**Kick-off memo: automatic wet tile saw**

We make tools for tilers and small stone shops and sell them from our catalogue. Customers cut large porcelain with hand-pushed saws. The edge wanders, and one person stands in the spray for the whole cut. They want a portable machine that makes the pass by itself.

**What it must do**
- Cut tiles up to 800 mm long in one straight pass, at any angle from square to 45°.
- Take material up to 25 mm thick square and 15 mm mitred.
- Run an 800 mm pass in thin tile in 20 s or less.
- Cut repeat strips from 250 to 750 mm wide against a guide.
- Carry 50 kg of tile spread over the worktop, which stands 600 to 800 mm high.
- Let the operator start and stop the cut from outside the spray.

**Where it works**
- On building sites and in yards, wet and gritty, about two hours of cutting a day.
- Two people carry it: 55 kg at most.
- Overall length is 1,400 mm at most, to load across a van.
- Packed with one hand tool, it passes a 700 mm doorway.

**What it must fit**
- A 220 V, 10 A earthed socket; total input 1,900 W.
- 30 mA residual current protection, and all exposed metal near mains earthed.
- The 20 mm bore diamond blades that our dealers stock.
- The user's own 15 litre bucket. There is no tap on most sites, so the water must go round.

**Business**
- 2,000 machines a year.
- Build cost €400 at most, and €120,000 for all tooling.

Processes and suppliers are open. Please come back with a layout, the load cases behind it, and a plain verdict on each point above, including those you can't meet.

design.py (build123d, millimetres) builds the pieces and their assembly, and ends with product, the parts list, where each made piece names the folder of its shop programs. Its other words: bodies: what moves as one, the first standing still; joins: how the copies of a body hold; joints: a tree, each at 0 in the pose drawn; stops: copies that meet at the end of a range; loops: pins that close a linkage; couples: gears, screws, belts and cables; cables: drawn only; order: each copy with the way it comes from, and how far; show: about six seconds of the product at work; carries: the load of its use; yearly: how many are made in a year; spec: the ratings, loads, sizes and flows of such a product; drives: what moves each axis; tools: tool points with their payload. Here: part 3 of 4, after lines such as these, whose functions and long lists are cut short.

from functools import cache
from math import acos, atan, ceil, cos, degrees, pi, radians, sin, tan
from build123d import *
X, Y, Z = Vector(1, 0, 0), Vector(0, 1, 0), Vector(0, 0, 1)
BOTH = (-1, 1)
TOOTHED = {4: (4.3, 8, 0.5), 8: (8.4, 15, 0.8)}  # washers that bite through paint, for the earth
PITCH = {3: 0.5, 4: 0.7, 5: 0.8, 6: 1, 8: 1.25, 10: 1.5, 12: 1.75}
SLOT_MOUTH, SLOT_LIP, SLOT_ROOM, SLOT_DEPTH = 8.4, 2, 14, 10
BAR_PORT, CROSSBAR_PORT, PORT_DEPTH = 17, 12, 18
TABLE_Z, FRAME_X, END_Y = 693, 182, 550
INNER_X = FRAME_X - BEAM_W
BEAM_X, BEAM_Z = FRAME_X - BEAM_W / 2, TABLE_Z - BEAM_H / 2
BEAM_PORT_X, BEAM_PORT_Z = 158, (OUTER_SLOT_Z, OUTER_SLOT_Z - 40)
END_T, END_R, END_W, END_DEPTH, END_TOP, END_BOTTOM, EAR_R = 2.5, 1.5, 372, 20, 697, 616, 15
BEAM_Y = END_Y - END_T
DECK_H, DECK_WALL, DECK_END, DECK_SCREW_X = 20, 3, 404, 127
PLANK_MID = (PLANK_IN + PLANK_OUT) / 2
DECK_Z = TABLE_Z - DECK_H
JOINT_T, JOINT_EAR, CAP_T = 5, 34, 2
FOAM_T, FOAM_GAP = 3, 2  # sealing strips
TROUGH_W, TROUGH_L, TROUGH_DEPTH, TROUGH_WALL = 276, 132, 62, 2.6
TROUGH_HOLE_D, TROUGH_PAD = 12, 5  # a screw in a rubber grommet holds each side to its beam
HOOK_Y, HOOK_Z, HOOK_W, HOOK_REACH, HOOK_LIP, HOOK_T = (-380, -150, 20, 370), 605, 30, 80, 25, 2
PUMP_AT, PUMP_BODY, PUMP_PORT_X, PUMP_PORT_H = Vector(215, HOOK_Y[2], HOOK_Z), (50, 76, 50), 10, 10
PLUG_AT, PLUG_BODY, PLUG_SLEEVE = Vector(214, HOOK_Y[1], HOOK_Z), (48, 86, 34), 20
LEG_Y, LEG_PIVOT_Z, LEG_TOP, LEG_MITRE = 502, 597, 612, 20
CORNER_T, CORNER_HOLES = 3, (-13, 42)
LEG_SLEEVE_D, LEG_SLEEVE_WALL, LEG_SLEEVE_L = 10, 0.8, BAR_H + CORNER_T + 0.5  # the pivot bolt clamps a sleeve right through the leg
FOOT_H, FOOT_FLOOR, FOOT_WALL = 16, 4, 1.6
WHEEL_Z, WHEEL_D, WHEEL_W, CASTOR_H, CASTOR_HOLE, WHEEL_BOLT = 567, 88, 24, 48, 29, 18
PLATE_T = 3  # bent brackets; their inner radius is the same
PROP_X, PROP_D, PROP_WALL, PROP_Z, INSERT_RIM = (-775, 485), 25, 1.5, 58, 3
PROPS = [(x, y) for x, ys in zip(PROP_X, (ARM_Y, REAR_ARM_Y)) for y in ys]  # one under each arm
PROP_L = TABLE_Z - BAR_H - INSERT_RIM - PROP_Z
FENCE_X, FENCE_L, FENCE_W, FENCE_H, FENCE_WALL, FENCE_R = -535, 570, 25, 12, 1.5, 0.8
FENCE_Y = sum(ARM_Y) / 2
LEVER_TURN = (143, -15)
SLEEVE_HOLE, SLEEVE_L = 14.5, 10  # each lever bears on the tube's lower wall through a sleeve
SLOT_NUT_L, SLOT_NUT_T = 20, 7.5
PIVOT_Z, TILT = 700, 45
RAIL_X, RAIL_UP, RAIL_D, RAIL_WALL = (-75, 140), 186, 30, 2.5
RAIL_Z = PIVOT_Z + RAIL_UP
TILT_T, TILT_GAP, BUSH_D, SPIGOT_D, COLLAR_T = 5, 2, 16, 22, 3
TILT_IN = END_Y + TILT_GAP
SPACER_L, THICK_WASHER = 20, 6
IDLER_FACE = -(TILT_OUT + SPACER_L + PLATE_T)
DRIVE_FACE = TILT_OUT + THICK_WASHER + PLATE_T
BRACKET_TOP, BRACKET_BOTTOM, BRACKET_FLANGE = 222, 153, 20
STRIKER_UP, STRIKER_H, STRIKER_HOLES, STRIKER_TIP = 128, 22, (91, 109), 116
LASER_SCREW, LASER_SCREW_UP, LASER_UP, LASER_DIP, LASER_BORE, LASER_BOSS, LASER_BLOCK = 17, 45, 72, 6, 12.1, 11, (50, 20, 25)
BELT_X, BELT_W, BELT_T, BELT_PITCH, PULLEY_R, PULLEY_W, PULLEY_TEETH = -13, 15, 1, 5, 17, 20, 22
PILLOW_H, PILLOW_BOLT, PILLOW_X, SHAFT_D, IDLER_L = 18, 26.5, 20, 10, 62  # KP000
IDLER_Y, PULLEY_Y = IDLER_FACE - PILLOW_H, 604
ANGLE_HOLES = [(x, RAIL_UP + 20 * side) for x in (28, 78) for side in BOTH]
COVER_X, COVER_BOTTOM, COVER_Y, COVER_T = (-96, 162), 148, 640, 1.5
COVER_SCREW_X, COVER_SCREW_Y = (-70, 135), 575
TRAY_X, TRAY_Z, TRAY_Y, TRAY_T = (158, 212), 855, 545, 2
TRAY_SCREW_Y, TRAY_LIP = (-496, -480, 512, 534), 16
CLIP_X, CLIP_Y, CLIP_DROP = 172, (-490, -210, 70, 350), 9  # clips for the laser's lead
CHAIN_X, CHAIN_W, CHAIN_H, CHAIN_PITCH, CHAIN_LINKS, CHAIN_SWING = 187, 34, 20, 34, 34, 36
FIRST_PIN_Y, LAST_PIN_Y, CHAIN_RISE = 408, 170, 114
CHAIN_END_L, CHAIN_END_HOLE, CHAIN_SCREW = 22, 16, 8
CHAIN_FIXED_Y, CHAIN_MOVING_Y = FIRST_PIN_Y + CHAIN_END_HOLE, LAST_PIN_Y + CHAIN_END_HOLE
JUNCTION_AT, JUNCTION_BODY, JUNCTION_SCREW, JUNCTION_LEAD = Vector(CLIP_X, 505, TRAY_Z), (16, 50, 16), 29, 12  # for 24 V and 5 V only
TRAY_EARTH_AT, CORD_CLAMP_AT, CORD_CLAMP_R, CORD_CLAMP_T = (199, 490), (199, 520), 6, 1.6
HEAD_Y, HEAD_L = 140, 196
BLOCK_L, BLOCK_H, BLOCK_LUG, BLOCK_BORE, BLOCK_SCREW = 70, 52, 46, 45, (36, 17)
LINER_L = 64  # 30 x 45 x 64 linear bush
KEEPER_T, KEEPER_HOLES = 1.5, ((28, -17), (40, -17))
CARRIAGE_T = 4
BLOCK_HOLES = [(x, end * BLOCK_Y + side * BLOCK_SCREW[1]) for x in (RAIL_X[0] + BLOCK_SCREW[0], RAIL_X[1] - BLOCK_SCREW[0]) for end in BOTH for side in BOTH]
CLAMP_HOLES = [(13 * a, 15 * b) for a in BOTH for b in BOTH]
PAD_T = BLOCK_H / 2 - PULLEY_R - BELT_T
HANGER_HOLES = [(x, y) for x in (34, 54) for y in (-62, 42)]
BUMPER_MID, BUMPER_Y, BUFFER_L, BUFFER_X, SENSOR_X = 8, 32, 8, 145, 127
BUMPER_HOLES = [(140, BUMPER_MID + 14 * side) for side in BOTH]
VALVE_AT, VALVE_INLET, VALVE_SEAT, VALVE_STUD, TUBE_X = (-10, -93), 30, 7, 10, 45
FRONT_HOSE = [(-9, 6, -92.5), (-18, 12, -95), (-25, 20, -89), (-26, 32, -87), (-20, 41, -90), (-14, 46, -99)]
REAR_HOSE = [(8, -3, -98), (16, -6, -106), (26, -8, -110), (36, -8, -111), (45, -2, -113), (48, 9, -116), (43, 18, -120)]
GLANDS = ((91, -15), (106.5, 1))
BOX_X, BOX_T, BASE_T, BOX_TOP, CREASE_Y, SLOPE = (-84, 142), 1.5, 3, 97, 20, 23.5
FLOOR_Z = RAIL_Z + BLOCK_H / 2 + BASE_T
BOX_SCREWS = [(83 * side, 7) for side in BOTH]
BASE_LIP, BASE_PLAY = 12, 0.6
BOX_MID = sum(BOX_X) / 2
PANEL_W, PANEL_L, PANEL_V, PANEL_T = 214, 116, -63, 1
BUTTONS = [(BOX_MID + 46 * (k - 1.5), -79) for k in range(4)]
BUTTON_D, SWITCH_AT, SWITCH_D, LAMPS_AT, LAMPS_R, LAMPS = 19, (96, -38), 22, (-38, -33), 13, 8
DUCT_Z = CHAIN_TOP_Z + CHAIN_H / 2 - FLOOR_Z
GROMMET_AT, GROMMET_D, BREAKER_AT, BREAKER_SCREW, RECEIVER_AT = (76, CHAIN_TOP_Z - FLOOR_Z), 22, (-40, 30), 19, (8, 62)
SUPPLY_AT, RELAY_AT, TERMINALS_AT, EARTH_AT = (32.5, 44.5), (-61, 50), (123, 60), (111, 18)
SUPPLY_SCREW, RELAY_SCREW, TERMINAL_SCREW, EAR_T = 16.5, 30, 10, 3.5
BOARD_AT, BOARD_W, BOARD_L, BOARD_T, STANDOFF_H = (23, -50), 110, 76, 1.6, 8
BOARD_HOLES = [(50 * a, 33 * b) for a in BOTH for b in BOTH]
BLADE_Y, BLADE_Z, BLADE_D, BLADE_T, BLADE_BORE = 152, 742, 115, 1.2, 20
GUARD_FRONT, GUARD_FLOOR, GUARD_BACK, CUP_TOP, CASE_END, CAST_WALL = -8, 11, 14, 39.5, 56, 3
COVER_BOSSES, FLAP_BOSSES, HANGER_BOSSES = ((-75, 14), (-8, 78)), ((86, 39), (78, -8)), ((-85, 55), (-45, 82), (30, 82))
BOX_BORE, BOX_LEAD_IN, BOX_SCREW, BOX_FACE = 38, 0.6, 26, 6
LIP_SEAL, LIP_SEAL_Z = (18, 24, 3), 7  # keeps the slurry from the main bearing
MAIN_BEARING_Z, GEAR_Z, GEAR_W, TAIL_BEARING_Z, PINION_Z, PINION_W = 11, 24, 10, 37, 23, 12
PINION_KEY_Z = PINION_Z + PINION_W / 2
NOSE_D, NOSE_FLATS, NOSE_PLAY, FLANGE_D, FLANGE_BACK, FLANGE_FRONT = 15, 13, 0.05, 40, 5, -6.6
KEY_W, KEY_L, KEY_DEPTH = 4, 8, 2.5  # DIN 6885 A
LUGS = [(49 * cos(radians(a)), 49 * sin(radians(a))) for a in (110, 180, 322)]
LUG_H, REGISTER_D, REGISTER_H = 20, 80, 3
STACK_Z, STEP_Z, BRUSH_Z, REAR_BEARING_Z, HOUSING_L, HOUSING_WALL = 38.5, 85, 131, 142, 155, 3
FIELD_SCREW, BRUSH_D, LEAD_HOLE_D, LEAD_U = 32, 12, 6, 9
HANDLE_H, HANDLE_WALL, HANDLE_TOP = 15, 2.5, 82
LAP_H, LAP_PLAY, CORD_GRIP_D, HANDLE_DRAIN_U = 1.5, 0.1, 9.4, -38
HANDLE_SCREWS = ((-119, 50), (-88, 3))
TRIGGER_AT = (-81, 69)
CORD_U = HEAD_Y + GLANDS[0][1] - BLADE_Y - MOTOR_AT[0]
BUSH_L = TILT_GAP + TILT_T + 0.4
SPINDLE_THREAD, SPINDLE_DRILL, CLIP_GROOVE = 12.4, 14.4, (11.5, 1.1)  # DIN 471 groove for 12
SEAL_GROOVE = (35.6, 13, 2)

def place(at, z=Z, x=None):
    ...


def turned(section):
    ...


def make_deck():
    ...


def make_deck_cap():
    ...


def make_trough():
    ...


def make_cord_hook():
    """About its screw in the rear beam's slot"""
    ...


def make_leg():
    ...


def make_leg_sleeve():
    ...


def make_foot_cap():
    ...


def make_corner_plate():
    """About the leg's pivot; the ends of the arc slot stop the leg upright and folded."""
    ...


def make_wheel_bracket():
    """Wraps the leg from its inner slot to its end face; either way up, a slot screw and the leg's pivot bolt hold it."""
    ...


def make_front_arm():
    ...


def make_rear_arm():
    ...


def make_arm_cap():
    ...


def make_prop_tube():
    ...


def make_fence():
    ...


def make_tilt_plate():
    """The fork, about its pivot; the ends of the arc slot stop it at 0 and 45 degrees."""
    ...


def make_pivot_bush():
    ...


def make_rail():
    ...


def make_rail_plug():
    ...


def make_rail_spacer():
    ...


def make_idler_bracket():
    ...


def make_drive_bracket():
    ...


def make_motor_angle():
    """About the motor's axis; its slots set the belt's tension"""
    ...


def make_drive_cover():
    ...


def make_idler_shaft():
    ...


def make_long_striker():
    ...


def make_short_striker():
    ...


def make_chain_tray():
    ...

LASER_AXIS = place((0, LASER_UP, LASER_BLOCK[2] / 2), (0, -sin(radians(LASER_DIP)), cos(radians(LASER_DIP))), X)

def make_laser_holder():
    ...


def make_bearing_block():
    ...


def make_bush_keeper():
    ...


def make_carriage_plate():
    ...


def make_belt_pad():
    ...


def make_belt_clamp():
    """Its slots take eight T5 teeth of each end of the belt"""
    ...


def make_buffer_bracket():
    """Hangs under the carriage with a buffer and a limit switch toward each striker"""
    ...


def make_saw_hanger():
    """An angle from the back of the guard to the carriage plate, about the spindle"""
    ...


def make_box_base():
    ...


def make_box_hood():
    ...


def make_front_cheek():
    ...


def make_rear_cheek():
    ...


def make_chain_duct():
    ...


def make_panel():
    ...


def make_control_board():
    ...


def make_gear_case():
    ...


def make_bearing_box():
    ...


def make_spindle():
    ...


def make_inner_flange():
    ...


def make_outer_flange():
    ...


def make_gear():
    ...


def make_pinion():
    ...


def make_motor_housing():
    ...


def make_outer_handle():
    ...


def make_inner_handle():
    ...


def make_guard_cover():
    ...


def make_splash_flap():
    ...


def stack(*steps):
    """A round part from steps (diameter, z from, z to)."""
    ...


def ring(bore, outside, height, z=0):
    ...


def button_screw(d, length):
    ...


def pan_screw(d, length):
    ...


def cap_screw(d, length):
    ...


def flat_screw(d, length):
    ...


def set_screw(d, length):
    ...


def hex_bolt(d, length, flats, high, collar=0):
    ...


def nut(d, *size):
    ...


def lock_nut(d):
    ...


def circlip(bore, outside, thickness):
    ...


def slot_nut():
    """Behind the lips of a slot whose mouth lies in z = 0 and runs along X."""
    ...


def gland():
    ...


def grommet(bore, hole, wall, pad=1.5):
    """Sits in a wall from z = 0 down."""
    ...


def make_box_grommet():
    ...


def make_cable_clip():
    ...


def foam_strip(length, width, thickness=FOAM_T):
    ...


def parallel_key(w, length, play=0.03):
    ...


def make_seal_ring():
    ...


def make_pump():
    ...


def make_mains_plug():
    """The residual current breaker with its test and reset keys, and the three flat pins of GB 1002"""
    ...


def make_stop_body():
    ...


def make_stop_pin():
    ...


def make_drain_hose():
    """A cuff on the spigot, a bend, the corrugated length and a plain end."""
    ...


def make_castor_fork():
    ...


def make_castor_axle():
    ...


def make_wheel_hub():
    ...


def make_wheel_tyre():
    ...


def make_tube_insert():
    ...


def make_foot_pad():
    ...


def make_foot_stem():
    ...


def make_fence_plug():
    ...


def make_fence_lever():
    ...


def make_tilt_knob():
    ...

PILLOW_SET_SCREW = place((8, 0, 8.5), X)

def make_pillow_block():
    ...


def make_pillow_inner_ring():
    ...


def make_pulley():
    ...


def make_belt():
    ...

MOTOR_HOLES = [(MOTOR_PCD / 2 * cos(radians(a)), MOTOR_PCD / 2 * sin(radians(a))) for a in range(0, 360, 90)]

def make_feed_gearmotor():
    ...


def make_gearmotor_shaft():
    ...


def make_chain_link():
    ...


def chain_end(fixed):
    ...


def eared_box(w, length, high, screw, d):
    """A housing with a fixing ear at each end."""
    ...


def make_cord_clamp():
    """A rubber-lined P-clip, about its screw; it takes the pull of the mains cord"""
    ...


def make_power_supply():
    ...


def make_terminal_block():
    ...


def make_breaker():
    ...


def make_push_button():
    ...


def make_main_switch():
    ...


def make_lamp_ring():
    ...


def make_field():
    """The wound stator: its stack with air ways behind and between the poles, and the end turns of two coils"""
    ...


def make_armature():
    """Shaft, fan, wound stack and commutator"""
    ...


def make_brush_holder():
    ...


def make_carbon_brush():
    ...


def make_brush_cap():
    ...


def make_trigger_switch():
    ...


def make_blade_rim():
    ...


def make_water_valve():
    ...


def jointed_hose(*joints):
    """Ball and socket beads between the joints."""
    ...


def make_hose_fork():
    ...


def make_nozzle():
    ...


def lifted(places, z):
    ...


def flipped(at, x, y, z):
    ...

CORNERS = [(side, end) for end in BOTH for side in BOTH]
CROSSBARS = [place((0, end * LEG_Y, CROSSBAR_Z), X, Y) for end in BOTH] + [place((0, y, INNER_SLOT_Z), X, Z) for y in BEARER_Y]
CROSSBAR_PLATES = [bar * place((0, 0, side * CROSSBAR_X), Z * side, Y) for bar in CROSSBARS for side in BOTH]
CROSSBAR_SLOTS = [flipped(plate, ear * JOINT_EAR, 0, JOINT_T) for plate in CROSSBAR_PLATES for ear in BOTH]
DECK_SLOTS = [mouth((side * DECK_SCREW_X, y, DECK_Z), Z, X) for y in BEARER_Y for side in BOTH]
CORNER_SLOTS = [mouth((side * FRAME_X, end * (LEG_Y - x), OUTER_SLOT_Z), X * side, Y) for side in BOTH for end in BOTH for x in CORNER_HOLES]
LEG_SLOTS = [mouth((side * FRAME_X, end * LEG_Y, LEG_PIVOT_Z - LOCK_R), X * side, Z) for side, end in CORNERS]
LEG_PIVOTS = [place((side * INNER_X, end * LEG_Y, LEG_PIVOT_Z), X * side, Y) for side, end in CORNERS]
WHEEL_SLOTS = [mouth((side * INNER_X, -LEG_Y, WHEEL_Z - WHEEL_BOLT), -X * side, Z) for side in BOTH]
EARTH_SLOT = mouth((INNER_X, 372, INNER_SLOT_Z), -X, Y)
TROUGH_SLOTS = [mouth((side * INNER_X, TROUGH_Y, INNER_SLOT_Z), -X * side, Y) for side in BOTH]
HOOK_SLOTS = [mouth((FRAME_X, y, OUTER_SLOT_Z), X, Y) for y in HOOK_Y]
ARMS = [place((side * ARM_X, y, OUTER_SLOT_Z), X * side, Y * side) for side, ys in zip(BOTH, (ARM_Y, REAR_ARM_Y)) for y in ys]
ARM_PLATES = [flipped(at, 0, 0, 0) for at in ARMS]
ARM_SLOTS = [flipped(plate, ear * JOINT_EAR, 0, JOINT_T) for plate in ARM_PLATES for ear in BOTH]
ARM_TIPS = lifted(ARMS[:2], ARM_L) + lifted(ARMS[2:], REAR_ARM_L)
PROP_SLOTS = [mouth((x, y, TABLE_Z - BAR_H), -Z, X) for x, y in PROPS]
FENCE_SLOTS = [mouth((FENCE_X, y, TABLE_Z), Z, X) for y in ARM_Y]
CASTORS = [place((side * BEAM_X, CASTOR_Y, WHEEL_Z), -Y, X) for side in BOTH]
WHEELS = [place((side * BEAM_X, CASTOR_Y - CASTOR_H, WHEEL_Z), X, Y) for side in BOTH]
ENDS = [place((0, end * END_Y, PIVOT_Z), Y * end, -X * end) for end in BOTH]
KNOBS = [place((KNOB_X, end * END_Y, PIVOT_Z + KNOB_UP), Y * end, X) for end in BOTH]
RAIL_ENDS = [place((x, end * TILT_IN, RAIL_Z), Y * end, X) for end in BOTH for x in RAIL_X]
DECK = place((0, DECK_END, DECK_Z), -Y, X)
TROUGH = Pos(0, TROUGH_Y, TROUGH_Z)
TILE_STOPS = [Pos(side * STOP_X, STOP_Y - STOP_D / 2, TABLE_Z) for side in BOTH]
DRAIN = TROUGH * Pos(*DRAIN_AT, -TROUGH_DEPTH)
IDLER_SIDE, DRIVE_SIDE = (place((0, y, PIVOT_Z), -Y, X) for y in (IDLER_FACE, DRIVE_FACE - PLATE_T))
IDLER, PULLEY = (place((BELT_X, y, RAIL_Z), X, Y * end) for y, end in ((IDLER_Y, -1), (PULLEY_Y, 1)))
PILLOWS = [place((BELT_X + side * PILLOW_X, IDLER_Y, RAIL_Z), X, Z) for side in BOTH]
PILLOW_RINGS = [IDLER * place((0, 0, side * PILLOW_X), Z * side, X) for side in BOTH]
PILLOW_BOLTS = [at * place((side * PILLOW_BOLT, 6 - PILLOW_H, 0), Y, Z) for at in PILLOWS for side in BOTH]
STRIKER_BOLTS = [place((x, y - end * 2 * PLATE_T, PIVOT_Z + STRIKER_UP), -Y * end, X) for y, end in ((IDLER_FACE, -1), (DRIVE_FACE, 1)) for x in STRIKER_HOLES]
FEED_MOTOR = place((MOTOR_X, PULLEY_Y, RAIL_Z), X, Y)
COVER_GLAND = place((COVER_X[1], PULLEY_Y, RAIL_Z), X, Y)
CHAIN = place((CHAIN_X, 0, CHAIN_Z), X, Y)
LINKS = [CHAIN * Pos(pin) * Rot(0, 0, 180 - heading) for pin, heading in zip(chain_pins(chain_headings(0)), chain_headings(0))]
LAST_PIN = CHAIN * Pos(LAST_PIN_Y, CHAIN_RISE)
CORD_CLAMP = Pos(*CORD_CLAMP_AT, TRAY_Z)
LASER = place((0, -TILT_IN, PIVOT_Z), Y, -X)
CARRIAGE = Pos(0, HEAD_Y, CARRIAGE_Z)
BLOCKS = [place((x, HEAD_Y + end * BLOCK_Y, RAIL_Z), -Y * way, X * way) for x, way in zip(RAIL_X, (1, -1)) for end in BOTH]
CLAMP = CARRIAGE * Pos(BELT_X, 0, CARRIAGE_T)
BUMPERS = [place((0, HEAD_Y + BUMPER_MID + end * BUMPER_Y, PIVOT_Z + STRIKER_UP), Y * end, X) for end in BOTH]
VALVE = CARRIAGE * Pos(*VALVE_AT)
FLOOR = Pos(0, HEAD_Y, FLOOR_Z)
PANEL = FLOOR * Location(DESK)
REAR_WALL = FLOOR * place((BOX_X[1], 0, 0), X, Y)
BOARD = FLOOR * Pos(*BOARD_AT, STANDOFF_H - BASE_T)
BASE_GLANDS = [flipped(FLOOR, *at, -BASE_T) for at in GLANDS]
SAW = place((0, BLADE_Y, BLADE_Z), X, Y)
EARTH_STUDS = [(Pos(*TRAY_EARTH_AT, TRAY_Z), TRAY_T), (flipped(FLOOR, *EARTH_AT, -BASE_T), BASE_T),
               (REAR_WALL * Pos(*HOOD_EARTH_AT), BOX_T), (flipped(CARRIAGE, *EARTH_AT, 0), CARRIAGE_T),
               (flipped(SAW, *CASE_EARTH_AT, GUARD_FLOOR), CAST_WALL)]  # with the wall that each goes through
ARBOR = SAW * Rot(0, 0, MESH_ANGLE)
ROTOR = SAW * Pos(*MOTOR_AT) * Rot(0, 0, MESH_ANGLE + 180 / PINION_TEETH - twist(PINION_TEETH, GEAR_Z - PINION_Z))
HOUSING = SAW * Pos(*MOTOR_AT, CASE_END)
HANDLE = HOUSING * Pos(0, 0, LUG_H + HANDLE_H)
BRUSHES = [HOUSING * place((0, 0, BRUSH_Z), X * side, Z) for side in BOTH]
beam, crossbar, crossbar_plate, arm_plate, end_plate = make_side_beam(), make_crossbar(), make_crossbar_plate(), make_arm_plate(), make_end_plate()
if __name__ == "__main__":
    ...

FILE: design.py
    leg, foot_cap, corner_plate, wheel_bracket = make_leg(), make_foot_cap(), make_corner_plate(), make_wheel_bracket()
    castor_fork, castor_axle, wheel_hub, wheel_tyre = make_castor_fork(), make_castor_axle(), make_wheel_hub(), make_wheel_tyre()
    front_arm, rear_arm, arm_cap, prop = make_front_arm(), make_rear_arm(), make_arm_cap(), make_prop_tube()
    tube_insert, foot_pad, foot_stem, fence_plug, lever = make_tube_insert(), make_foot_pad(), make_foot_stem(), make_fence_plug(), make_fence_lever()
    tilt_plate, pivot_bush, knob, rail, rail_plug, rail_spacer = make_tilt_plate(), make_pivot_bush(), make_tilt_knob(), make_rail(), make_rail_plug(), make_rail_spacer()
    pillow_block, pulley, block, keeper, push_button = make_pillow_block(), make_pulley(), make_bearing_block(), make_bush_keeper(), make_push_button()
    brush_holder, carbon_brush, brush_cap, nozzle = make_brush_holder(), make_carbon_brush(), make_brush_cap(), make_nozzle()
    cable_bush = turned([(5, -6), (6.5, -6), (7.6, -CARRIAGE_T), (7.2, -CARRIAGE_T), (7.2, 0), (9, 0), (9, 1.5), (5, 1.5)])
    pillow_ring, cable_clip, cord_hook, leg_sleeve = make_pillow_inner_ring(), make_cable_clip(), make_cord_hook(), make_leg_sleeve()
    stop_body, stop_pin = make_stop_body(), make_stop_pin()
    chain_link, buffer, limit_switch = make_chain_link(), stack((4, -5, 0), (12, 0, BUFFER_L)), stack((8, -18, BUFFER_L - 2))

    assembly = Compound(children=[
        *[place((side * BEAM_X, 0, BEAM_Z), -Y * side, X * side) * beam for side in BOTH],  # Side beam
        *[at * crossbar for at in CROSSBARS],  # Crossbar
        *[at * crossbar_plate for at in CROSSBAR_PLATES],  # Crossbar plate
        *[at * Pos(side * CROSSBAR_PORT, 0, JOINT_T) * flat_screw(6, 20) for at in CROSSBAR_PLATES for side in BOTH],  # Crossbar end screw
        *[at * slot_nut() for at in CROSSBAR_SLOTS],  # Crossbar nut
        *[at * button_screw(8, 14) for at in lifted(CROSSBAR_SLOTS, JOINT_T)],  # Crossbar screw
        DECK * make_deck(),  # Deck-1
        *[at * slot_nut() for at in DECK_SLOTS],  # Deck nut
        *[at * button_screw(8, 12) for at in lifted(DECK_SLOTS, DECK_WALL)],  # Deck screw
        DECK * Pos(0, 0, -CAP_T) * make_deck_cap(),  # Deck cap-1
        *[flipped(DECK, side * PLANK_MID, DECK_H / 2, -CAP_T) * button_screw(5, 12) for side in BOTH],  # Deck cap screw
        TROUGH * make_trough(),  # Trough-1
        *[at * grommet(8, TROUGH_HOLE_D, TROUGH_WALL, TROUGH_PAD) for at in lifted(TROUGH_SLOTS, TROUGH_PAD + TROUGH_WALL)],  # Trough grommet
        *[at * slot_nut() for at in TROUGH_SLOTS],  # Trough nut
        *[at * button_screw(8, 16) for at in lifted(TROUGH_SLOTS, TROUGH_PAD + TROUGH_WALL + 1.2)],  # Trough screw
        DRAIN * make_drain_hose(),  # Drain hose-1
        DRAIN * ring(28, 29.6, 9, -18),  # Hose clip-1
        *[at * end_plate for at in ENDS],  # End plate
        place((0, -BEAM_Y, DECK_Z + 7), Y, X) * foam_strip(2 * INNER_X, 20),  # Deck seal-1
        *[at * Pos(side * BEAM_PORT_X, z - PIVOT_Z) * ring(*TOOTHED[8]) for at in ENDS for side in BOTH for z in BEAM_PORT_Z],  # End plate washer
        *[at * Pos(side * BEAM_PORT_X, z - PIVOT_Z, TOOTHED[8][2]) * button_screw(8, 20) for at in ENDS for side in BOTH for z in BEAM_PORT_Z],  # End plate screw
        *[flipped(at, 0, 0, -END_T) * nut(10, 17, 8) for at in KNOBS],  # Weld nut
        EARTH_SLOT * slot_nut(),  # Frame earth nut-1
        EARTH_SLOT * ring(8.4, 16, 3),  # Frame earth lug-1
        EARTH_SLOT * Pos(0, 0, 3) * button_screw(8, 12),  # Frame earth screw-1
        *[Pos(at.position) * cord_hook for at in HOOK_SLOTS],  # Cord hook
        *[at * slot_nut() for at in HOOK_SLOTS],  # Hook nut
        *[at * button_screw(8, 10) for at in lifted(HOOK_SLOTS, HOOK_T)],  # Hook screw
        Pos(PUMP_AT) * make_pump(),  # Pump-1
        Pos(PLUG_AT) * make_mains_plug(),  # Mains plug-1
        *[at * stop_body for at in TILE_STOPS],  # Tile stop body
        *[at * stop_pin for at in TILE_STOPS],  # Tile stop pin

        *[place((side * (FRAME_X + CORNER_T / 2), end * LEG_Y, LEG_PIVOT_Z), -X * end, -Y * end) * corner_plate for side, end in CORNERS],  # Corner plate
        *[at * slot_nut() for at in CORNER_SLOTS],  # Corner nut
        *[at * button_screw(8, 12) for at in lifted(CORNER_SLOTS, CORNER_T)],  # Corner screw
        *[place((side * BEAM_X, end * LEG_Y, FOOT_FLOOR), Z, Y * end) * leg for side, end in CORNERS],  # Leg
        *[place((side * BEAM_X, end * LEG_Y, 0), Z, Y) * foot_cap for side, end in CORNERS],  # Foot cap
        *[at * slot_nut() for at in LEG_SLOTS],  # Leg nut
        *[at * button_screw(8, 12) for at in lifted(LEG_SLOTS, CORNER_T)],  # Leg screw
        *[at * leg_sleeve for at in LEG_PIVOTS],  # Leg sleeve
        *[at * button_screw(8, 60) for at in lifted(LEG_PIVOTS, LEG_SLEEVE_L)],  # Leg pivot bolt
        *[flipped(at, 0, 0, 0) * ring(8.4, 16, 1.6) for at in LEG_PIVOTS[2:]],  # Leg pivot washer
        *[flipped(at, 0, 0, -t) * lock_nut(8) for at, t in zip(LEG_PIVOTS, (PLATE_T, PLATE_T, 1.6, 1.6))],  # Leg pivot nut
        *[place((side * BEAM_X, -LEG_Y, WHEEL_Z), Z * side, X * side) * wheel_bracket for side in BOTH],  # Wheel bracket
        *[at * slot_nut() for at in WHEEL_SLOTS],  # Wheel bracket nut
        *[at * button_screw(8, 12) for at in lifted(WHEEL_SLOTS, PLATE_T)],  # Wheel bracket screw
        *[at * castor_fork for at in CASTORS],  # Castor fork
        *[flipped(at, 0, side * CASTOR_HOLE, -PLATE_T) * button_screw(5, 12) for at in CASTORS for side in BOTH],  # Castor screw
        *[at * Pos(0, side * CASTOR_HOLE, 2.5) * nut(5) for at in CASTORS for side in BOTH],  # Castor nut
        *[at * castor_axle for at in WHEELS],  # Castor axle
        *[at * wheel_hub for at in WHEELS],  # Wheel hub
        *[at * wheel_tyre for at in WHEELS],  # Wheel tyre

        *[at * front_arm for at in ARMS[:2]],  # Front arm
        *[at * rear_arm for at in ARMS[2:]],  # Rear arm
        *[at * arm_plate for at in ARM_PLATES],  # Arm plate
        *[at * Pos(side * BAR_PORT, 0, JOINT_T) * flat_screw(6, 20) for at in ARM_PLATES for side in BOTH],  # Arm end screw
        *[at * slot_nut() for at in ARM_SLOTS],  # Arm nut
        *[at * button_screw(8, 14) for at in lifted(ARM_SLOTS, JOINT_T)],  # Arm screw
        *[at * arm_cap for at in ARM_TIPS],  # Arm cap
        *[at * Pos(side * BAR_PORT, 0, CAP_T) * pan_screw(6, 16) for at in ARM_TIPS for side in BOTH],  # Arm cap screw
        *[Pos(x, y, PROP_Z) * prop for x, y in PROPS],  # Prop tube
        *[place((x, y, z), way) * tube_insert for x, y in PROPS for z, way in ((PROP_Z, -Z), (PROP_Z + PROP_L, Z))],  # Tube insert
        *[at * slot_nut() for at in PROP_SLOTS],  # Prop nut
        *[at * set_screw(8, 25) for at in lifted(PROP_SLOTS, 16)],  # Prop stud
        *[Pos(x, y, 0) * foot_pad for x, y in PROPS],  # Levelling pad
        *[Pos(x, y, 0) * foot_stem for x, y in PROPS],  # Levelling stem
        *[place((x, y, PROP_Z - INSERT_RIM), -Z) * nut(8) for x, y in PROPS],  # Levelling nut
        place((FENCE_X, FENCE_Y, TABLE_Z + FENCE_H / 2), -Y, X) * make_fence(),  # Fence-1
        *[place((FENCE_X, FENCE_Y + end * FENCE_L / 2, TABLE_Z + FENCE_H / 2), Y * end, X) * fence_plug for end in BOTH],  # Fence plug
        *[at * slot_nut() for at in FENCE_SLOTS],  # Fence nut
        *[at * ring(8.4, 14, SLEEVE_L) for at in lifted(FENCE_SLOTS, FENCE_WALL)],  # Fence sleeve
        *[at * Rot(0, 0, turn) * lever for at, turn in zip(lifted(FENCE_SLOTS, FENCE_WALL + SLEEVE_L), LEVER_TURN)],  # Fence lever

        *[at * pivot_bush for at in ENDS],  # Pivot bush
        *[at * ring(10.5, 30, 2.5) for at in lifted(ENDS, BUSH_L)],  # Pivot washer
        *[at * hex_bolt(10, 25, 16, 6.4) for at in lifted(ENDS, BUSH_L + 2.5)],  # Pivot bolt
        *[flipped(at, 0, 0, -END_T) * lock_nut(10) for at in ENDS],  # Pivot nut
        *[at * ring(10.5, 20, TILT_GAP) for at in KNOBS],  # Friction washer
        *[at * ring(10.5, 20, 2) for at in lifted(KNOBS, TILT_GAP + TILT_T)],  # Knob washer
        *[at * knob for at in lifted(KNOBS, TILT_GAP + TILT_T + 2)],  # Tilt knob
        *[place((0, end * (TILT_IN + TILT_T / 2), PIVOT_Z), -Y, X) * tilt_plate for end in BOTH],  # Tilt plate
        *[place((x, 0, RAIL_Z), Y) * rail for x in RAIL_X],  # Rail
        *[at * rail_plug for at in RAIL_ENDS],  # Rail plug
        *[at * rail_spacer for at in lifted(RAIL_ENDS[:2], TILT_T)],  # Rail spacer
        *[at * ring(13, 30, THICK_WASHER) for at in lifted(RAIL_ENDS[2:], TILT_T)],  # Thick washer
        *[at * hex_bolt(12, 45, 18, 7.5) for at in lifted(RAIL_ENDS[:2], -IDLER_FACE - TILT_IN)],  # Long rail bolt
        *[at * hex_bolt(12, 30, 18, 7.5) for at in lifted(RAIL_ENDS[2:], DRIVE_FACE - TILT_IN)],  # Short rail bolt
        IDLER_SIDE * make_idler_bracket(),  # Idler bracket-1
        DRIVE_SIDE * make_drive_bracket(),  # Drive bracket-1
        *[at * pillow_block for at in PILLOWS],  # Pillow block
        *[at * ring(16, 26, 8, -4) for at in PILLOWS],  # Pillow outer ring
        *[at * pillow_ring for at in PILLOW_RINGS],  # Pillow inner ring
        *[at * PILLOW_SET_SCREW * set_screw(3, 3) for at in PILLOW_RINGS],  # Pillow set screw
        *[at * button_screw(5, 16) for at in PILLOW_BOLTS],  # Pillow screw
        *[flipped(at, 0, 0, -6 - PLATE_T) * nut(5) for at in PILLOW_BOLTS],  # Pillow nut
        IDLER * make_idler_shaft(),  # Idler shaft-1
        *[at * pulley for at in (IDLER, PULLEY)],  # Pulley
        *[at * place((SHAFT_D / 2 + 7, 0, 0), X) * set_screw(4, 8) for at in (IDLER, PULLEY)],  # Pulley screw
        Pos(0, PULLEY_Y, RAIL_Z) * make_motor_angle(),  # Motor angle-1
        *[DRIVE_SIDE * Pos(*at) * button_screw(5, 12) for at in ANGLE_HOLES],  # Motor angle screw
        *[flipped(DRIVE_SIDE, *at, -2 * PLATE_T) * nut(5) for at in ANGLE_HOLES],  # Motor angle nut
        FEED_MOTOR * make_feed_gearmotor(),  # Feed gearmotor-1
        FEED_MOTOR * make_gearmotor_shaft(),  # Gearmotor shaft-1
        *[flipped(FEED_MOTOR, *at, -PLATE_T) * button_screw(4, 10) for at in MOTOR_HOLES],  # Gearmotor screw
        place((BELT_X, (IDLER_Y + PULLEY_Y) / 2, RAIL_Z), X, Y) * make_belt(),  # Belt-1
        place((0, COVER_Y, PIVOT_Z), -Y, X) * make_drive_cover(),  # Drive cover-1
        *[Pos(x, COVER_SCREW_Y, PIVOT_Z + BRACKET_TOP + COVER_T) * cap_screw(5, 8) for x in COVER_SCREW_X],  # Drive cover screw
        *[at * gland() for at in (COVER_GLAND, *BASE_GLANDS)],  # Gland
        *[flipped(at, 0, 0, -t) * nut(12, 15, 3) for at, t in zip((COVER_GLAND, *BASE_GLANDS), (COVER_T, BASE_T, BASE_T))],  # Gland nut
        Pos(0, IDLER_FACE + PLATE_T, PIVOT_Z + STRIKER_UP) * make_long_striker(),  # Long striker-1
        place((0, DRIVE_FACE - PLATE_T, PIVOT_Z + STRIKER_UP), -Z, X) * make_short_striker(),  # Short striker-1

        *[at * button_screw(4, 12) for at in STRIKER_BOLTS],  # Striker screw
        *[flipped(at, 0, 0, -2 * PLATE_T) * lock_nut(4) for at in STRIKER_BOLTS],  # Striker nut
        Pos(0, 0, TRAY_Z) * make_chain_tray(),  # Chain tray-1
        *[place((TRAY_X[0] - PLATE_T, y, PIVOT_Z + STRIKER_UP), -X) * button_screw(5, 12) for y in TRAY_SCREW_Y],  # Tray screw
        *[place((TRAY_X[0] + TRAY_T, y, PIVOT_Z + STRIKER_UP), X) * lock_nut(5) for y in TRAY_SCREW_Y],  # Tray nut
        *[Pos(CLIP_X, y, TRAY_Z - TRAY_T) * cable_clip for y in CLIP_Y],  # Cable clip
        CHAIN * place((FIRST_PIN_Y + CHAIN_END_L, 0), Z, -X) * chain_end(fixed=True),  # Fixed chain end-1
        *[at * chain_link for at in LINKS],  # Chain link
        LAST_PIN * chain_end(fixed=False),  # Moving chain end-1
        *[place((CHAIN_X + side * CHAIN_SCREW, CHAIN_FIXED_Y, TRAY_Z - TRAY_T), -Z) * button_screw(4, 6) for side in BOTH],  # Chain screw
        *[Pos(CHAIN_X + side * CHAIN_SCREW, CHAIN_MOVING_Y, FLOOR_Z + DUCT_Z + BOX_T) * button_screw(4, 6) for side in BOTH],  # Chain screw
        Pos(JUNCTION_AT) * eared_box(*JUNCTION_BODY, JUNCTION_SCREW, 4),  # Junction box-1
        *[Pos(JUNCTION_AT + (0, side * JUNCTION_SCREW, EAR_T)) * button_screw(4, 12) for side in BOTH],  # Junction screw
        *[place(JUNCTION_AT + (0, side * JUNCTION_SCREW, -TRAY_T), -Z) * lock_nut(4) for side in BOTH],  # Junction nut
        CORD_CLAMP * make_cord_clamp(),  # Cord clamp-1
        CORD_CLAMP * Pos(0, 0, CORD_CLAMP_T) * button_screw(4, 10),  # Cord clamp screw-1
        flipped(CORD_CLAMP, 0, 0, -TRAY_T) * lock_nut(4),  # Cord clamp nut-1
        *[at * ring(*TOOTHED[4]) for at, _ in EARTH_STUDS],  # Earth washer
        *[at * Pos(0, 0, TOOTHED[4][2]) * button_screw(4, 10) for at, _ in EARTH_STUDS],  # Earth stud
        *[flipped(at, 0, 0, -sheet) * lock_nut(4) for at, sheet in EARTH_STUDS],  # Earth nut
        LASER * make_laser_holder(),  # Laser holder-1
        LASER * LASER_AXIS * stack((12, -12, 20)),  # Line laser-1
        LASER * place((0, LASER_UP + 14.16, LASER_BLOCK[2] / 2), Y) * set_screw(4, 8),  # Laser set screw-1
        *[flipped(LASER, side * LASER_SCREW, LASER_SCREW_UP, -TILT_T) * button_screw(4, 10) for side in BOTH],  # Laser holder screw

        CARRIAGE * make_carriage_plate(),  # Carriage plate-1
        *[CARRIAGE * Pos(*at, CARRIAGE_T) * cable_bush for at in GLANDS],  # Carriage grommet
        *[at * block for at in BLOCKS],  # Bearing block
        *[at * ring(RAIL_D + 0.1, BLOCK_BORE + 0.04, LINER_L, -LINER_L / 2) for at in BLOCKS],  # Linear bush
        *[at * place((0, 0, end * LINER_L / 2), Z * end) * ring(RAIL_D + 0.1, BLOCK_BORE + 0.3, (BLOCK_L - LINER_L) / 2) for at in BLOCKS for end in BOTH],  # Wiper
        *[at * Pos(0, 0, out * (BLOCK_L + KEEPER_T) / 2) * keeper for at in BLOCKS for out in BOTH],  # Bush keeper
        *[at * place((*hole, out * (BLOCK_L / 2 + KEEPER_T)), Z * out) * button_screw(4, 8) for at in BLOCKS for out in BOTH for hole in KEEPER_HOLES],  # Keeper screw
        *[flipped(CARRIAGE, *at, 0) * button_screw(6, 12) for at in BLOCK_HOLES],  # Carriage screw
        CLAMP * make_belt_pad(),  # Belt pad-1
        CLAMP * Pos(0, 0, PAD_T + BELT_T) * make_belt_clamp(),  # Belt clamp-1
        *[CLAMP * Pos(*at, PAD_T + BELT_T + PLATE_T) * button_screw(4, 16) for at in CLAMP_HOLES],  # Belt clamp screw
        CARRIAGE * make_buffer_bracket(),  # Buffer bracket-1
        *[flipped(CARRIAGE, *at, -PLATE_T) * button_screw(4, 8) for at in BUMPER_HOLES],  # Buffer bracket screw
        *[at * Pos(BUFFER_X, 0) * buffer for at in BUMPERS],  # Buffer
        *[at * Pos(SENSOR_X, 0) * limit_switch for at in BUMPERS],  # Limit switch
        *[at * Pos(SENSOR_X, 0) * nut(8, 13, 4) for at in BUMPERS],  # Limit switch nut
        VALVE * make_water_valve(),  # Water valve-1
        VALVE * Pos(0, 0, CARRIAGE_T) * nut(8, 13, 4),  # Valve nut-1
        VALVE * ring(5, 14, 10, -68),  # Hose adapter-1
        VALVE * jointed_hose((0, 0, -68), (0, 0, -80)),  # Hose bead-1
        VALVE * make_hose_fork(),  # Hose fork-1
        VALVE * jointed_hose(*FRONT_HOSE),  # Front jointed hose-1
        VALVE * jointed_hose(*REAR_HOSE),  # Rear jointed hose-1
        *[VALVE * place(joints[-1], Vector(joints[-1]) - joints[-2]) * nozzle for joints in (FRONT_HOSE, REAR_HOSE)],  # Nozzle

        FLOOR * make_box_base(),  # Box base-1
        *[FLOOR * Pos(*at) * button_screw(6, 12) for at in BLOCK_HOLES],  # Base screw
        FLOOR * make_box_hood(),  # Box hood-1
        FLOOR * place((BOX_X[0], 0, 0), X, Y) * make_front_cheek(),  # Front cheek-1
        REAR_WALL * Pos(0, 0, -BOX_T) * make_rear_cheek(),  # Rear cheek-1
        FLOOR * make_chain_duct(),  # Chain duct-1
        *[FLOOR * place((BOX_MID, end * (HEAD_L / 2 - BOX_T), 10 - BASE_T), -Y * end, X) * foam_strip(BOX_X[1] - BOX_X[0] - 2 * BOX_T, 20) for end in BOTH],  # Hood seal
        *[FLOOR * place((x - side * BOX_T, 0, BASE_LIP + 1), -X * side, Y) * foam_strip(HEAD_L - 2 * (BOX_T + FOAM_T), 5, 5) for x, side in zip(BOX_X, BOTH)],  # Cheek seal
        *[FLOOR * place((x, *at), X * side) * button_screw(3, 6) for x, side in zip(BOX_X, BOTH) for at in BOX_SCREWS],  # Hood screw
        PANEL * make_panel(),  # Panel-1
        *[PANEL * Pos(*at, PANEL_T) * push_button for at in BUTTONS[:3]],  # Push button
        PANEL * Pos(*BUTTONS[3], PANEL_T) * push_button,  # Stop button-1
        *[flipped(PANEL, *at, -BOX_T) * nut(BUTTON_D, 22, 3) for at in BUTTONS],  # Button nut
        PANEL * Pos(*SWITCH_AT, PANEL_T) * make_main_switch(),  # Main switch-1
        PANEL * Pos(*SWITCH_AT, PANEL_T) * turned([(0, 17), (11, 17), (11, 21, 1.5), (0, 21)]),  # Main switch cap-1
        flipped(PANEL, *SWITCH_AT, -BOX_T) * nut(SWITCH_D, 26, 3),  # Main switch nut-1
        PANEL * Pos(*LAMPS_AT, -BOX_T) * make_lamp_ring(),  # Speed indicator-1
        REAR_WALL * Pos(*GROMMET_AT) * make_box_grommet(),  # Grommet-1
        REAR_WALL * Pos(*RECEIVER_AT) * stack((12, -8, 0), (30, 0, 16)),  # Remote receiver-1
        flipped(REAR_WALL, *RECEIVER_AT, -BOX_T) * nut(12, 15, 3),  # Gland nut-4
        REAR_WALL * Pos(*BREAKER_AT, -BOX_T) * make_breaker(),  # Overload breaker-1
        *[REAR_WALL * Pos(BREAKER_AT[0] + side * BREAKER_SCREW, BREAKER_AT[1]) * button_screw(3, 6) for side in BOTH],  # Breaker screw
        FLOOR * Pos(*SUPPLY_AT) * make_power_supply(),  # Power supply-1
        *[flipped(FLOOR, SUPPLY_AT[0], SUPPLY_AT[1] + side * SUPPLY_SCREW, -BASE_T) * button_screw(3, 6) for side in BOTH],  # Supply screw
        FLOOR * Pos(*RELAY_AT) * eared_box(32, 50, 28, RELAY_SCREW, 3),  # Spindle relay-1
        FLOOR * Pos(*TERMINALS_AT) * make_terminal_block(),  # Terminal block-1
        *[FLOOR * Pos(x, y + side * pitch, EAR_T) * button_screw(3, 6) for (x, y), pitch in ((RELAY_AT, RELAY_SCREW), (TERMINALS_AT, TERMINAL_SCREW)) for side in BOTH],  # Fitting screw
        *[BOARD * Pos(*at, -STANDOFF_H) * ring(3, 4.2, STANDOFF_H) for at in BOARD_HOLES],  # Standoff
        BOARD * make_control_board(),  # Control board-1
        *[BOARD * Pos(*at, BOARD_T) * button_screw(3, 6) for at in BOARD_HOLES],  # Board screw

        SAW * make_saw_hanger(),  # Saw hanger-1
        *[CARRIAGE * Pos(*at, CARRIAGE_T) * button_screw(6, 16) for at in HANGER_HOLES],  # Hanger screw
        *[flipped(CARRIAGE, *at, -CARRIAGE_T) * lock_nut(6) for at in HANGER_HOLES],  # Hanger nut
        *[SAW * Pos(*at, GUARD_BACK + CARRIAGE_T) * button_screw(6, 12) for at in HANGER_BOSSES],  # Gear case screw
        SAW * make_gear_case(),  # Gear case-1
        SAW * make_bearing_box(),  # Bearing box-1
        SAW * Pos(0, 0, SEAL_GROOVE[1] + SEAL_GROOVE[2] / 2) * make_seal_ring(),  # O-ring-1
        SAW * ring(*LIP_SEAL, LIP_SEAL_Z),  # Spindle seal-1
        *[flipped(SAW, side * BOX_SCREW, 0, BOX_FACE) * flat_screw(4, 12) for side in BOTH],  # Bearing box screw
        ARBOR * make_spindle(),  # Spindle-1
        SAW * Pos(0, 0, MAIN_BEARING_Z) * ring(12, 18.4, 10),  # Main bearing inner ring-1
        SAW * Pos(0, 0, MAIN_BEARING_Z) * ring(18.5, 32, 10),  # Main bearing outer ring-1
        SAW * Pos(0, 0, TAIL_BEARING_Z) * ring(6, 10.2, 6),  # Tail bearing inner ring-1
        SAW * Pos(0, 0, TAIL_BEARING_Z) * ring(10.3, 19, 6),  # Tail bearing outer ring-1
        ARBOR * Pos(0, 0, GEAR_Z) * make_gear(),  # Gear-1
        ARBOR * Pos(6 - KEY_DEPTH, 0, GEAR_Z + GEAR_W / 2) * parallel_key(KEY_W, KEY_L),  # Gear key-1
        ARBOR * Pos(0, 0, GEAR_Z + GEAR_W) * circlip(CLIP_GROOVE[0], 15.5, 1),  # Gear circlip-1
        ROTOR * Pos(0, 0, PINION_Z) * make_pinion(),  # Pinion-1
        ROTOR * Pos(2.8, 0, PINION_KEY_Z) * parallel_key(2, KEY_L),  # Pinion key-1
        ROTOR * Pos(0, 0, PINION_Z - 0.8) * circlip(7.6, 10.6, 0.8),  # Pinion circlip-1
        ROTOR * Pos(0, 0, CASE_END) * make_armature(),  # Saw motor rotor-1
        ROTOR * Pos(0, 0, TAIL_BEARING_Z) * ring(9, 14.4, 8),  # Fan bearing inner ring-1
        ROTOR * Pos(0, 0, TAIL_BEARING_Z) * ring(14.5, 26, 8),  # Fan bearing outer ring-1
        HOUSING * Pos(0, 0, REAR_BEARING_Z) * ring(8, 12.5, 7),  # Rear bearing inner ring-1
        HOUSING * Pos(0, 0, REAR_BEARING_Z) * ring(12.6, 22, 7),  # Rear bearing outer ring-1
        HOUSING * Pos(0, 0, REAR_BEARING_Z) * turned([(10.45, 0), (13, 0), (13, 8, 0.8), (9.5, 8), (9.5, 7), (10.45, 7)]),  # Bearing boot-1
        HOUSING * make_motor_housing(),  # Motor housing-1
        HOUSING * make_field(),  # Saw motor stator-1
        *[flipped(HOUSING, 0, side * FIELD_SCREW, STACK_Z) * pan_screw(4.8, 60) for side in BOTH],  # Stator screw
        HANDLE * place((LEAD_U, 36.5, 0), Y) * ring(4, LEAD_HOLE_D + 0.4, HOUSING_WALL),  # Lead seal-1
        *[at * brush_holder for at in BRUSHES],  # Brush holder
        *[at * carbon_brush for at in BRUSHES],  # Carbon brush
        *[at * brush_cap for at in BRUSHES],  # Brush cap
        HANDLE * make_inner_handle(),  # Inner handle-1
        HANDLE * make_outer_handle(),  # Outer handle-1
        HANDLE * Pos(*TRIGGER_AT) * make_trigger_switch(),  # Trigger switch-1
        HANDLE * place((CORD_U, HANDLE_TOP, 0), Y) * grommet(6, CORD_GRIP_D + 0.6, HANDLE_WALL),  # Cord grip-1
        *[HANDLE * Pos(*at, HANDLE_H) * pan_screw(3.5, 25) for at in HANDLE_SCREWS],  # Handle screw
        *[HANDLE * Pos(*at, HANDLE_H) * cap_screw(5, 60) for at in LUGS[:2]],  # Long housing screw
        HOUSING * Pos(*LUGS[2], LUG_H) * cap_screw(5, 30),  # Short housing screw-1
        ARBOR * make_inner_flange(),  # Inner flange-1
        ARBOR * ring(BLADE_BORE, BLADE_D - 16, BLADE_T, -BLADE_T / 2),  # Blade core-1
        ARBOR * make_blade_rim(),  # Diamond rim-1
        ARBOR * make_outer_flange(),  # Outer flange-1
        flipped(ARBOR, 0, 0, FLANGE_FRONT) * hex_bolt(8, 12, 13, 7, 20),  # Blade bolt-1
        SAW * Pos(0, 0, GUARD_FRONT - KEEPER_T) * make_guard_cover(),  # Guard cover-1
        SAW * Pos(0, 0, GUARD_FRONT - CAP_T) * make_splash_flap(),  # Splash flap-1
        *[flipped(SAW, *at, GUARD_FRONT - t) * button_screw(4, 8) for bosses, t in ((COVER_BOSSES, KEEPER_T), (FLAP_BOSSES, CAP_T)) for at in bosses],  # Guard screw
    ])


# ---------------------------------------------------------------- pieces

ALUMINIUM, STEEL, SHEET, STAINLESS = "aluminium 6063-T6", "mild steel S235", "steel DC01", "stainless steel 304"
SILVER, BLACK, RED, BLUE, ORANGE, VIOLET = "aluminium", "black paint", "#e8302a paint", "#2f6fb5 plastic", "#f28a2e plastic", "#5445c8 plastic"


def made(material, finish, *names):
    return {name: {"folder": name.lower().replace(" ", "_"), "material": material, "finish": finish} for name in names}


def bought(what, *names, **more):
    return {name: {"bought": what, **more} for name in names}


def stainless(what, *names, **more):
    return bought(what, *names, material=STAINLESS, finish="stainless steel", **more)


def thread(d, start, end, male=False, pitch=None):
    return {"male": male, "d": d, "pitch": pitch or PITCH[d], "from": list(start), "to": list(end)}


def on_axis(d, z0, z1, male=False, pitch=None):
    return [thread(d, (0, 0, z0), (0, 0, z1), male, pitch)]


CASTOR = "rigid castor, polyurethane wheel 88 x 24 on ball bearings"
PILLOW = "pillow block ball bearing KP000, stainless insert with set screw"
GEARMOTOR = "DC gear motor 42 mm, 24 V 30 W, with planetary gearbox 52 mm 100:1, 28 rpm, 3.6 N m, Hall encoder and suppression capacitors"
SAW_MOTOR = "frameless universal motor 220 V 1800 W, 26800 rpm at no load, with insulated shaft, axial fan, thermal fuse and suppression capacitor"
BRUSH = "carbon brush 6 x 8 with spring, knurled holder and screw cap"
BLADE = "diamond blade 115 x 1.2 x 20, 13300 rpm"
COOLANT = "jointed coolant hose set 1/4 in with ball valve, Y piece and two nozzles"
SWITCH = "latching push button main switch 22 mm, two poles, 250 V 16 A, IP65"
DRAG_CHAIN = "drag chain 34 x 20, radius 55"
LEVELLER = "levelling foot 46, M8 x 65"
PLUNGER = "indexing plunger M12 x 1.5, pin 6, stroke 6, with spring and rest position"

PIECES = {
    **made(ALUMINIUM, SILVER, "Side beam", "Crossbar", "Deck", "Leg", "Front arm", "Rear arm", "Prop tube", "Fence", "Bearing block"),
    **made("aluminium 6061-T6", SILVER, "Rail spacer", "Belt pad"),
    **made("aluminium 6061-T6", RED, "Laser holder"),
    **made(STEEL, BLACK, "Crossbar plate", "Arm plate", "Corner plate", "Wheel bracket", "Idler bracket", "Drive bracket", "Motor angle",
           "Long striker", "Short striker", "Buffer bracket", "Belt clamp", "Chain tray"),
    **made(SHEET, BLACK, "End plate", "Deck cap", "Arm cap", "Drive cover", "Cord hook"),
    **made(STEEL, RED, "Tilt plate", "Carriage plate", "Saw hanger"),
    **made(SHEET, RED, "Box base", "Box hood", "Front cheek", "Rear cheek", "Chain duct"),
    **made(SHEET, "#6e6a68 paint", "Guard cover"),
    **made(STAINLESS, "chrome", "Rail"),
    **made(STAINLESS, "stainless steel", "Rail plug", "Bush keeper", "Leg sleeve"),
    **made("stainless steel 303", "stainless steel", "Idler shaft"),
    **made("phosphor bronze", "bronze", "Pivot bush"),
    **made("PP", "black plastic", "Trough"),
    **made("rubber EPDM", "black rubber", "Foot cap"),
    **made("PC", "black plastic", "Panel"),
    **made("silicone", "clear", "Splash flap"),
    **made("FR4", "green plastic", "Control board"),
    **made("aluminium A380", SILVER, "Gear case"),
    **made("aluminium 6061-T6", SILVER, "Bearing box"),
    **made("PA6-GF30 V0", BLUE, "Motor housing", "Inner handle", "Outer handle"),
    **made("alloy steel 42CrMo4", "nickel", "Spindle"),
    **made("case-hardening steel 16MnCr5", "steel", "Gear", "Pinion"),
    **made("steel C45", "dark grey paint", "Inner flange", "Outer flange"),

    **stainless("ISO7380 M8x10", "Hook screw"),
    **stainless("ISO7380 M8x12", "Deck screw", "Corner screw", "Leg screw", "Wheel bracket screw", "Frame earth screw"),
    **stainless("ISO7380 M8x14", "Crossbar screw", "Arm screw"),
    **stainless("ISO7380 M8x20", "End plate screw"),
    **stainless("ISO7380 M8x16 with thread lock", "Trough screw"),
    **stainless("ISO7380 M8x60", "Leg pivot bolt"),
    **stainless("ISO7380 M6x12 with thread lock", "Carriage screw", "Base screw", "Gear case screw"),
    **stainless("ISO7380 M6x16", "Hanger screw"),
    **stainless("ISO7380 M5x16 with thread lock", "Pillow screw"),
    **stainless("ISO7380 M5x12 with thread lock", "Deck cap screw", "Tray screw", "Castor screw", "Motor angle screw"),
    **stainless("ISO7380 M4x16 with thread lock", "Belt clamp screw"),
    **stainless("ISO7380 M4x12", "Junction screw", "Striker screw"),
    **stainless("ISO7380 M4x10 with thread lock", "Gearmotor screw", "Laser holder screw"),
    **stainless("ISO7380 M4x10", "Earth stud", "Cord clamp screw"),
    **stainless("ISO7380 M4x8 with thread lock", "Buffer bracket screw", "Keeper screw", "Guard screw"),
    **stainless("ISO7380 M4x6 with thread lock", "Chain screw"),
    **stainless("ISO7380 M3x6 with thread lock", "Hood screw"),
    **stainless("ISO7380 M3x6", "Breaker screw", "Supply screw", "Fitting screw", "Board screw"),
    **stainless("ISO10642 M6x20", "Crossbar end screw", "Arm end screw"),
    **stainless("ISO10642 M4x12 with thread lock", "Bearing box screw"),
    **stainless("ISO7045 M6x16", "Arm cap screw"),
    **stainless("ISO4762 M5x8 with thread lock", "Drive cover screw"),
    **stainless("ISO4762 M5x60", "Long housing screw"),
    **stainless("ISO4762 M5x30", "Short housing screw"),
    **stainless("ISO4017 M12x45", "Long rail bolt"),
    **stainless("ISO4017 M12x30", "Short rail bolt"),
    **stainless("ISO4017 M10x25", "Pivot bolt"),
    **stainless("ISO4026 M8x25 with thread lock", "Prop stud"),
    **stainless("ISO4026 M3x3 with thread lock", "Pillow set screw"),
    **stainless("ISO4026 M4x8 with thread lock", "Pulley screw", "Laser set screw"),
    **stainless("TAPPING 4.8x60", "Stator screw"),
    **stainless("TAPPING 3.5x25", "Handle screw"),
    **stainless("ISO7040 M10", "Pivot nut"),
    **stainless("ISO7040 M8", "Leg pivot nut"),
    **stainless("ISO7040 M6", "Hanger nut"),
    **stainless("ISO7040 M5", "Tray nut"),
    **stainless("ISO10511 M4", "Junction nut", "Earth nut", "Striker nut", "Cord clamp nut"),
    **stainless("ISO4032 M5", "Castor nut", "Pillow nut", "Motor angle nut"),
    **stainless("ISO4035 M8", "Valve nut"),
    **stainless("ISO4032 M8", "Levelling nut"),
    **stainless("ISO4035 M8x1", "Limit switch nut"),
    **stainless("ISO7089 M10", "Knob washer"),
    **stainless("ISO7089 M8", "Leg pivot washer"),
    **bought("NYLON M10", "Friction washer"),
    **bought("STANDOFF M3x8", "Standoff"),
    **bought("GLAND M12", "Gland", finish="black plastic"),
    **bought("ORING 35x1.5", "O-ring", material="rubber NBR"),
    **bought("rotary shaft lip seal 18 x 24 x 3", "Spindle seal", material="rubber FKM", finish="black rubber", grams=1.5),
    **bought("sealed ball bearing 6201 2RS C3, 12 x 32 x 10", "Main bearing inner ring", "Main bearing outer ring", material="bearing steel 100Cr6"),
    **bought("ball bearing 626 2Z C3, 6 x 19 x 6", "Tail bearing inner ring", "Tail bearing outer ring", material="bearing steel 100Cr6"),
    **bought("ball bearing 629 2RZ C3 with non-contact seals and high-speed grease, 30000 rpm, 9 x 26 x 8", "Fan bearing inner ring", "Fan bearing outer ring", material="bearing steel 100Cr6"),
    **bought("ball bearing 608 2RZ C3 with non-contact seals and high-speed grease, 38000 rpm, 8 x 22 x 7", "Rear bearing inner ring", "Rear bearing outer ring", material="bearing steel 100Cr6"),
    **bought("rubber boot 26 x 8 for a 608", "Bearing boot", material="rubber NBR", finish="black rubber", grams=1),
    **stainless("slot nut M8, 20 x 13 x 7.5, for slot 8", "Crossbar nut", "Deck nut", "Corner nut", "Leg nut", "Wheel bracket nut", "Arm nut", "Prop nut",
                "Frame earth nut", "Fence nut", "Hook nut", "Trough nut", grams=12, threads=on_axis(8, -SLOT_LIP, -SLOT_LIP - SLOT_NUT_T)),
    **stainless("spacer sleeve 8.4 x 14 x 10", "Fence sleeve", grams=8),
    **stainless("large washer ISO 7093, 10.5 x 30 x 2.5", "Pivot washer", grams=12),
    **stainless("toothed washer 4.3 x 8 x 0.5", "Earth washer", grams=0.1),
    **stainless("toothed washer 8.4 x 15 x 0.8", "End plate washer", grams=0.6),
    **stainless("thick washer DIN 7349, 13 x 30 x 6", "Thick washer", grams=27),
    **stainless("ring terminal M8 with toothed washer", "Frame earth lug", grams=3),
    **bought("hexagon flange bolt M8 x 12, left-hand thread", "Blade bolt", material=STAINLESS, finish="blackened steel", grams=14, threads=on_axis(8, 0, -12, True)),
    **bought("hexagon weld nut DIN 929 M10", "Weld nut", material=STEEL, finish=BLACK, grams=10, threads=on_axis(10, 0, 8)),
    **bought("parallel key DIN 6885 A 4 x 4 x 8", "Gear key", material="steel C45", grams=1),
    **bought("parallel key DIN 6885 A 2 x 2 x 8", "Pinion key", material="steel C45", grams=0.3),
    **bought("circlip DIN 471 12 x 1", "Gear circlip", material="spring steel", grams=0.6, flexible=True),
    **bought("circlip DIN 471 8 x 0.8", "Pinion circlip", material="spring steel", grams=0.3, flexible=True),
    **bought("lock nut M12 x 1.5 for cable glands", "Gland nut", material="PA6", finish="black plastic", grams=0.4, threads=on_axis(12, 0, 3, pitch=1.5)),

    **bought("submersible water pump 24 V 30 W, brushless, 15 L/min open, 9 m head, with strainer and push-in outlet for tube 10", "Pump", finish="black plastic", grams=260),
    **bought("mains plug with residual current breaker (PRCD) 250 V 10 A 30 mA, no-volt release, IP54", "Mains plug", material="PC V0", finish="black plastic", grams=130),
    **stainless(PLUNGER, "Tile stop body", grams=18, threads=on_axis(12, 0, -DECK_H, True, 1.5)),
    **stainless(PLUNGER, "Tile stop pin", grams=16),
    **bought("corrugated drain hose, 25 bore", "Drain hose", material="TPE", finish="#77787c plastic", grams=45),
    **stainless("spring band hose clip 28", "Hose clip", grams=5, flexible=True),
    **bought(CASTOR, "Castor fork", material=STEEL, finish=BLACK, grams=150),
    **stainless(CASTOR, "Castor axle", grams=30),
    **bought(CASTOR, "Wheel hub", material="PA6", finish="#8e2f6e plastic", grams=55),
    **bought(CASTOR, "Wheel tyre", material="TPU", finish="#d2652f plastic", grams=85),
    **bought("ribbed tube insert 25 x 1.5 with M8 steel thread", "Tube insert", material="PA6", finish="black plastic", grams=12, threads=on_axis(8, INSERT_RIM, -20)),
    **bought(LEVELLER, "Levelling pad", material="PA6", finish="#3c3c40 plastic", grams=25),
    **stainless(LEVELLER, "Levelling stem", grams=30, threads=on_axis(8, 30, 85, True)),
    **bought("ribbed end plug for tube 25 x 12", "Fence plug", material="LDPE", finish="black plastic", grams=2),
    **bought("adjustable clamping lever with stud M8 x 20", "Fence lever", material="zinc", finish=BLACK, grams=75, threads=on_axis(8, 0, -20, True)),
    **bought("lobed clamping knob 52 with steel stud M10 x 25", "Tilt knob", finish="black plastic", grams=65, threads=on_axis(10, 0, -25, True)),
    **bought(PILLOW, "Pillow block", material="zinc", finish="zinc", grams=50),
    **bought(PILLOW, "Pillow outer ring", material="stainless steel 420", finish=BLACK, grams=15),
    **bought(PILLOW, "Pillow inner ring", material="stainless steel 420", finish=BLACK, grams=12,
             threads=[thread(3, PILLOW_SET_SCREW.position, PILLOW_SET_SCREW.position - X * 3)]),
    **bought("timing pulley T5, 22 teeth, 10 bore, for belt 15", "Pulley", material="aluminium 6061-T6", finish=SILVER, grams=42,
             threads=[thread(4, (PULLEY_R - 1.3, 0, 0), (SHAFT_D / 2, 0, 0))]),
    **bought("toothed belt T5 x 15, polyurethane with steel cords", "Belt", material="TPU", finish="white plastic", grams=85),
    **bought(GEARMOTOR, "Feed gearmotor", finish="zinc steel", grams=850, threads=[thread(4, (*at, 0), (*at, 9)) for at in MOTOR_HOLES]),
    **bought(GEARMOTOR, "Gearmotor shaft", finish="steel", grams=30),
    **bought(SAW_MOTOR, "Saw motor stator", finish="steel", grams=950),
    **bought(SAW_MOTOR, "Saw motor rotor", finish="copper", grams=720),
    **bought("trigger switch with lock-on and rubber boot, 250 V 12 A", "Trigger switch", finish="black plastic", grams=22),
    **bought(BRUSH, "Brush holder", material="bakelite", finish=BLUE, grams=6, threads=on_axis(16, 43, 39, pitch=1)),
    **bought(BRUSH, "Carbon brush", finish="black plastic", grams=2),
    **bought(BRUSH, "Brush cap", material="bakelite", finish="black plastic", grams=2, threads=on_axis(16, 44, 39, True, 1)),
    **bought(BLADE, "Blade core", material="spring steel", finish="#c62f2b paint", grams=70),
    **bought(BLADE, "Diamond rim", finish="steel", grams=35),
    **bought(f"link of {DRAG_CHAIN}", "Chain link", material="PA6", finish="#303033 plastic", grams=8),
    **{name: {"bought": f"{name.lower()} with threaded inserts, for {DRAG_CHAIN}", "material": "PA6", "finish": "#303033 plastic", "grams": 8,
              "threads": [thread(4, (x, CHAIN_H / 2, side * CHAIN_SCREW), (x, CHAIN_H / 2 - 4.5, side * CHAIN_SCREW)) for side in BOTH]}
       for name, x in (("Fixed chain end", CHAIN_END_L - CHAIN_END_HOLE), ("Moving chain end", CHAIN_END_HOLE))},
    **bought("potted splitter box 24 V, IP67, with moulded-on leads: one in, three out", "Junction box", material="PC V0", finish="black plastic", grams=35),
    **stainless("rubber-lined cable clamp DIN 3016, 8 x 12", "Cord clamp", grams=5),
    **bought("line laser module 12 x 32, 650 nm, 5 V 1 mW, sealed", "Line laser", finish=BLACK, grams=14),
    **bought("linear plain bush 30 x 45 x 64, self-aligning, polymer liner", "Linear bush", material="acetal (POM)", finish="grey plastic", grams=110),
    **bought("rod wiper 30 x 45 x 3", "Wiper", material="rubber NBR", finish="black rubber", grams=4),
    **bought("polyurethane buffer 12 x 8, 90 Shore A, with stud M4", "Buffer", material="rubber PU", finish="black rubber", grams=3, threads=on_axis(4, 0, -5, True)),
    **stainless("inductive limit switch M8 x 1, 24 V, NPN, range 4 mm, IP67", "Limit switch", grams=10, threads=on_axis(8, BUFFER_L - 2, -18, True, 1)),
    **bought(COOLANT, "Water valve", material="brass CW617N", finish="nickel", grams=55, threads=on_axis(8, 0, VALVE_STUD, True)),
    **bought(COOLANT, "Hose adapter", "Hose fork", "Nozzle", material="acetal (POM)", finish=ORANGE, grams=3),
    **bought(COOLANT, "Hose bead", material="acetal (POM)", finish=VIOLET, grams=2),
    **bought(COOLANT, "Front jointed hose", "Rear jointed hose", material="acetal (POM)", finish=VIOLET, grams=12),
    # buttons, main switch, receiver and breaker come with their own panel seals, which are not drawn
    **stainless("push button 19 mm, 24 V 2 A, IP65", "Push button", grams=18, threads=on_axis(BUTTON_D, 0, -24, True, 1)),
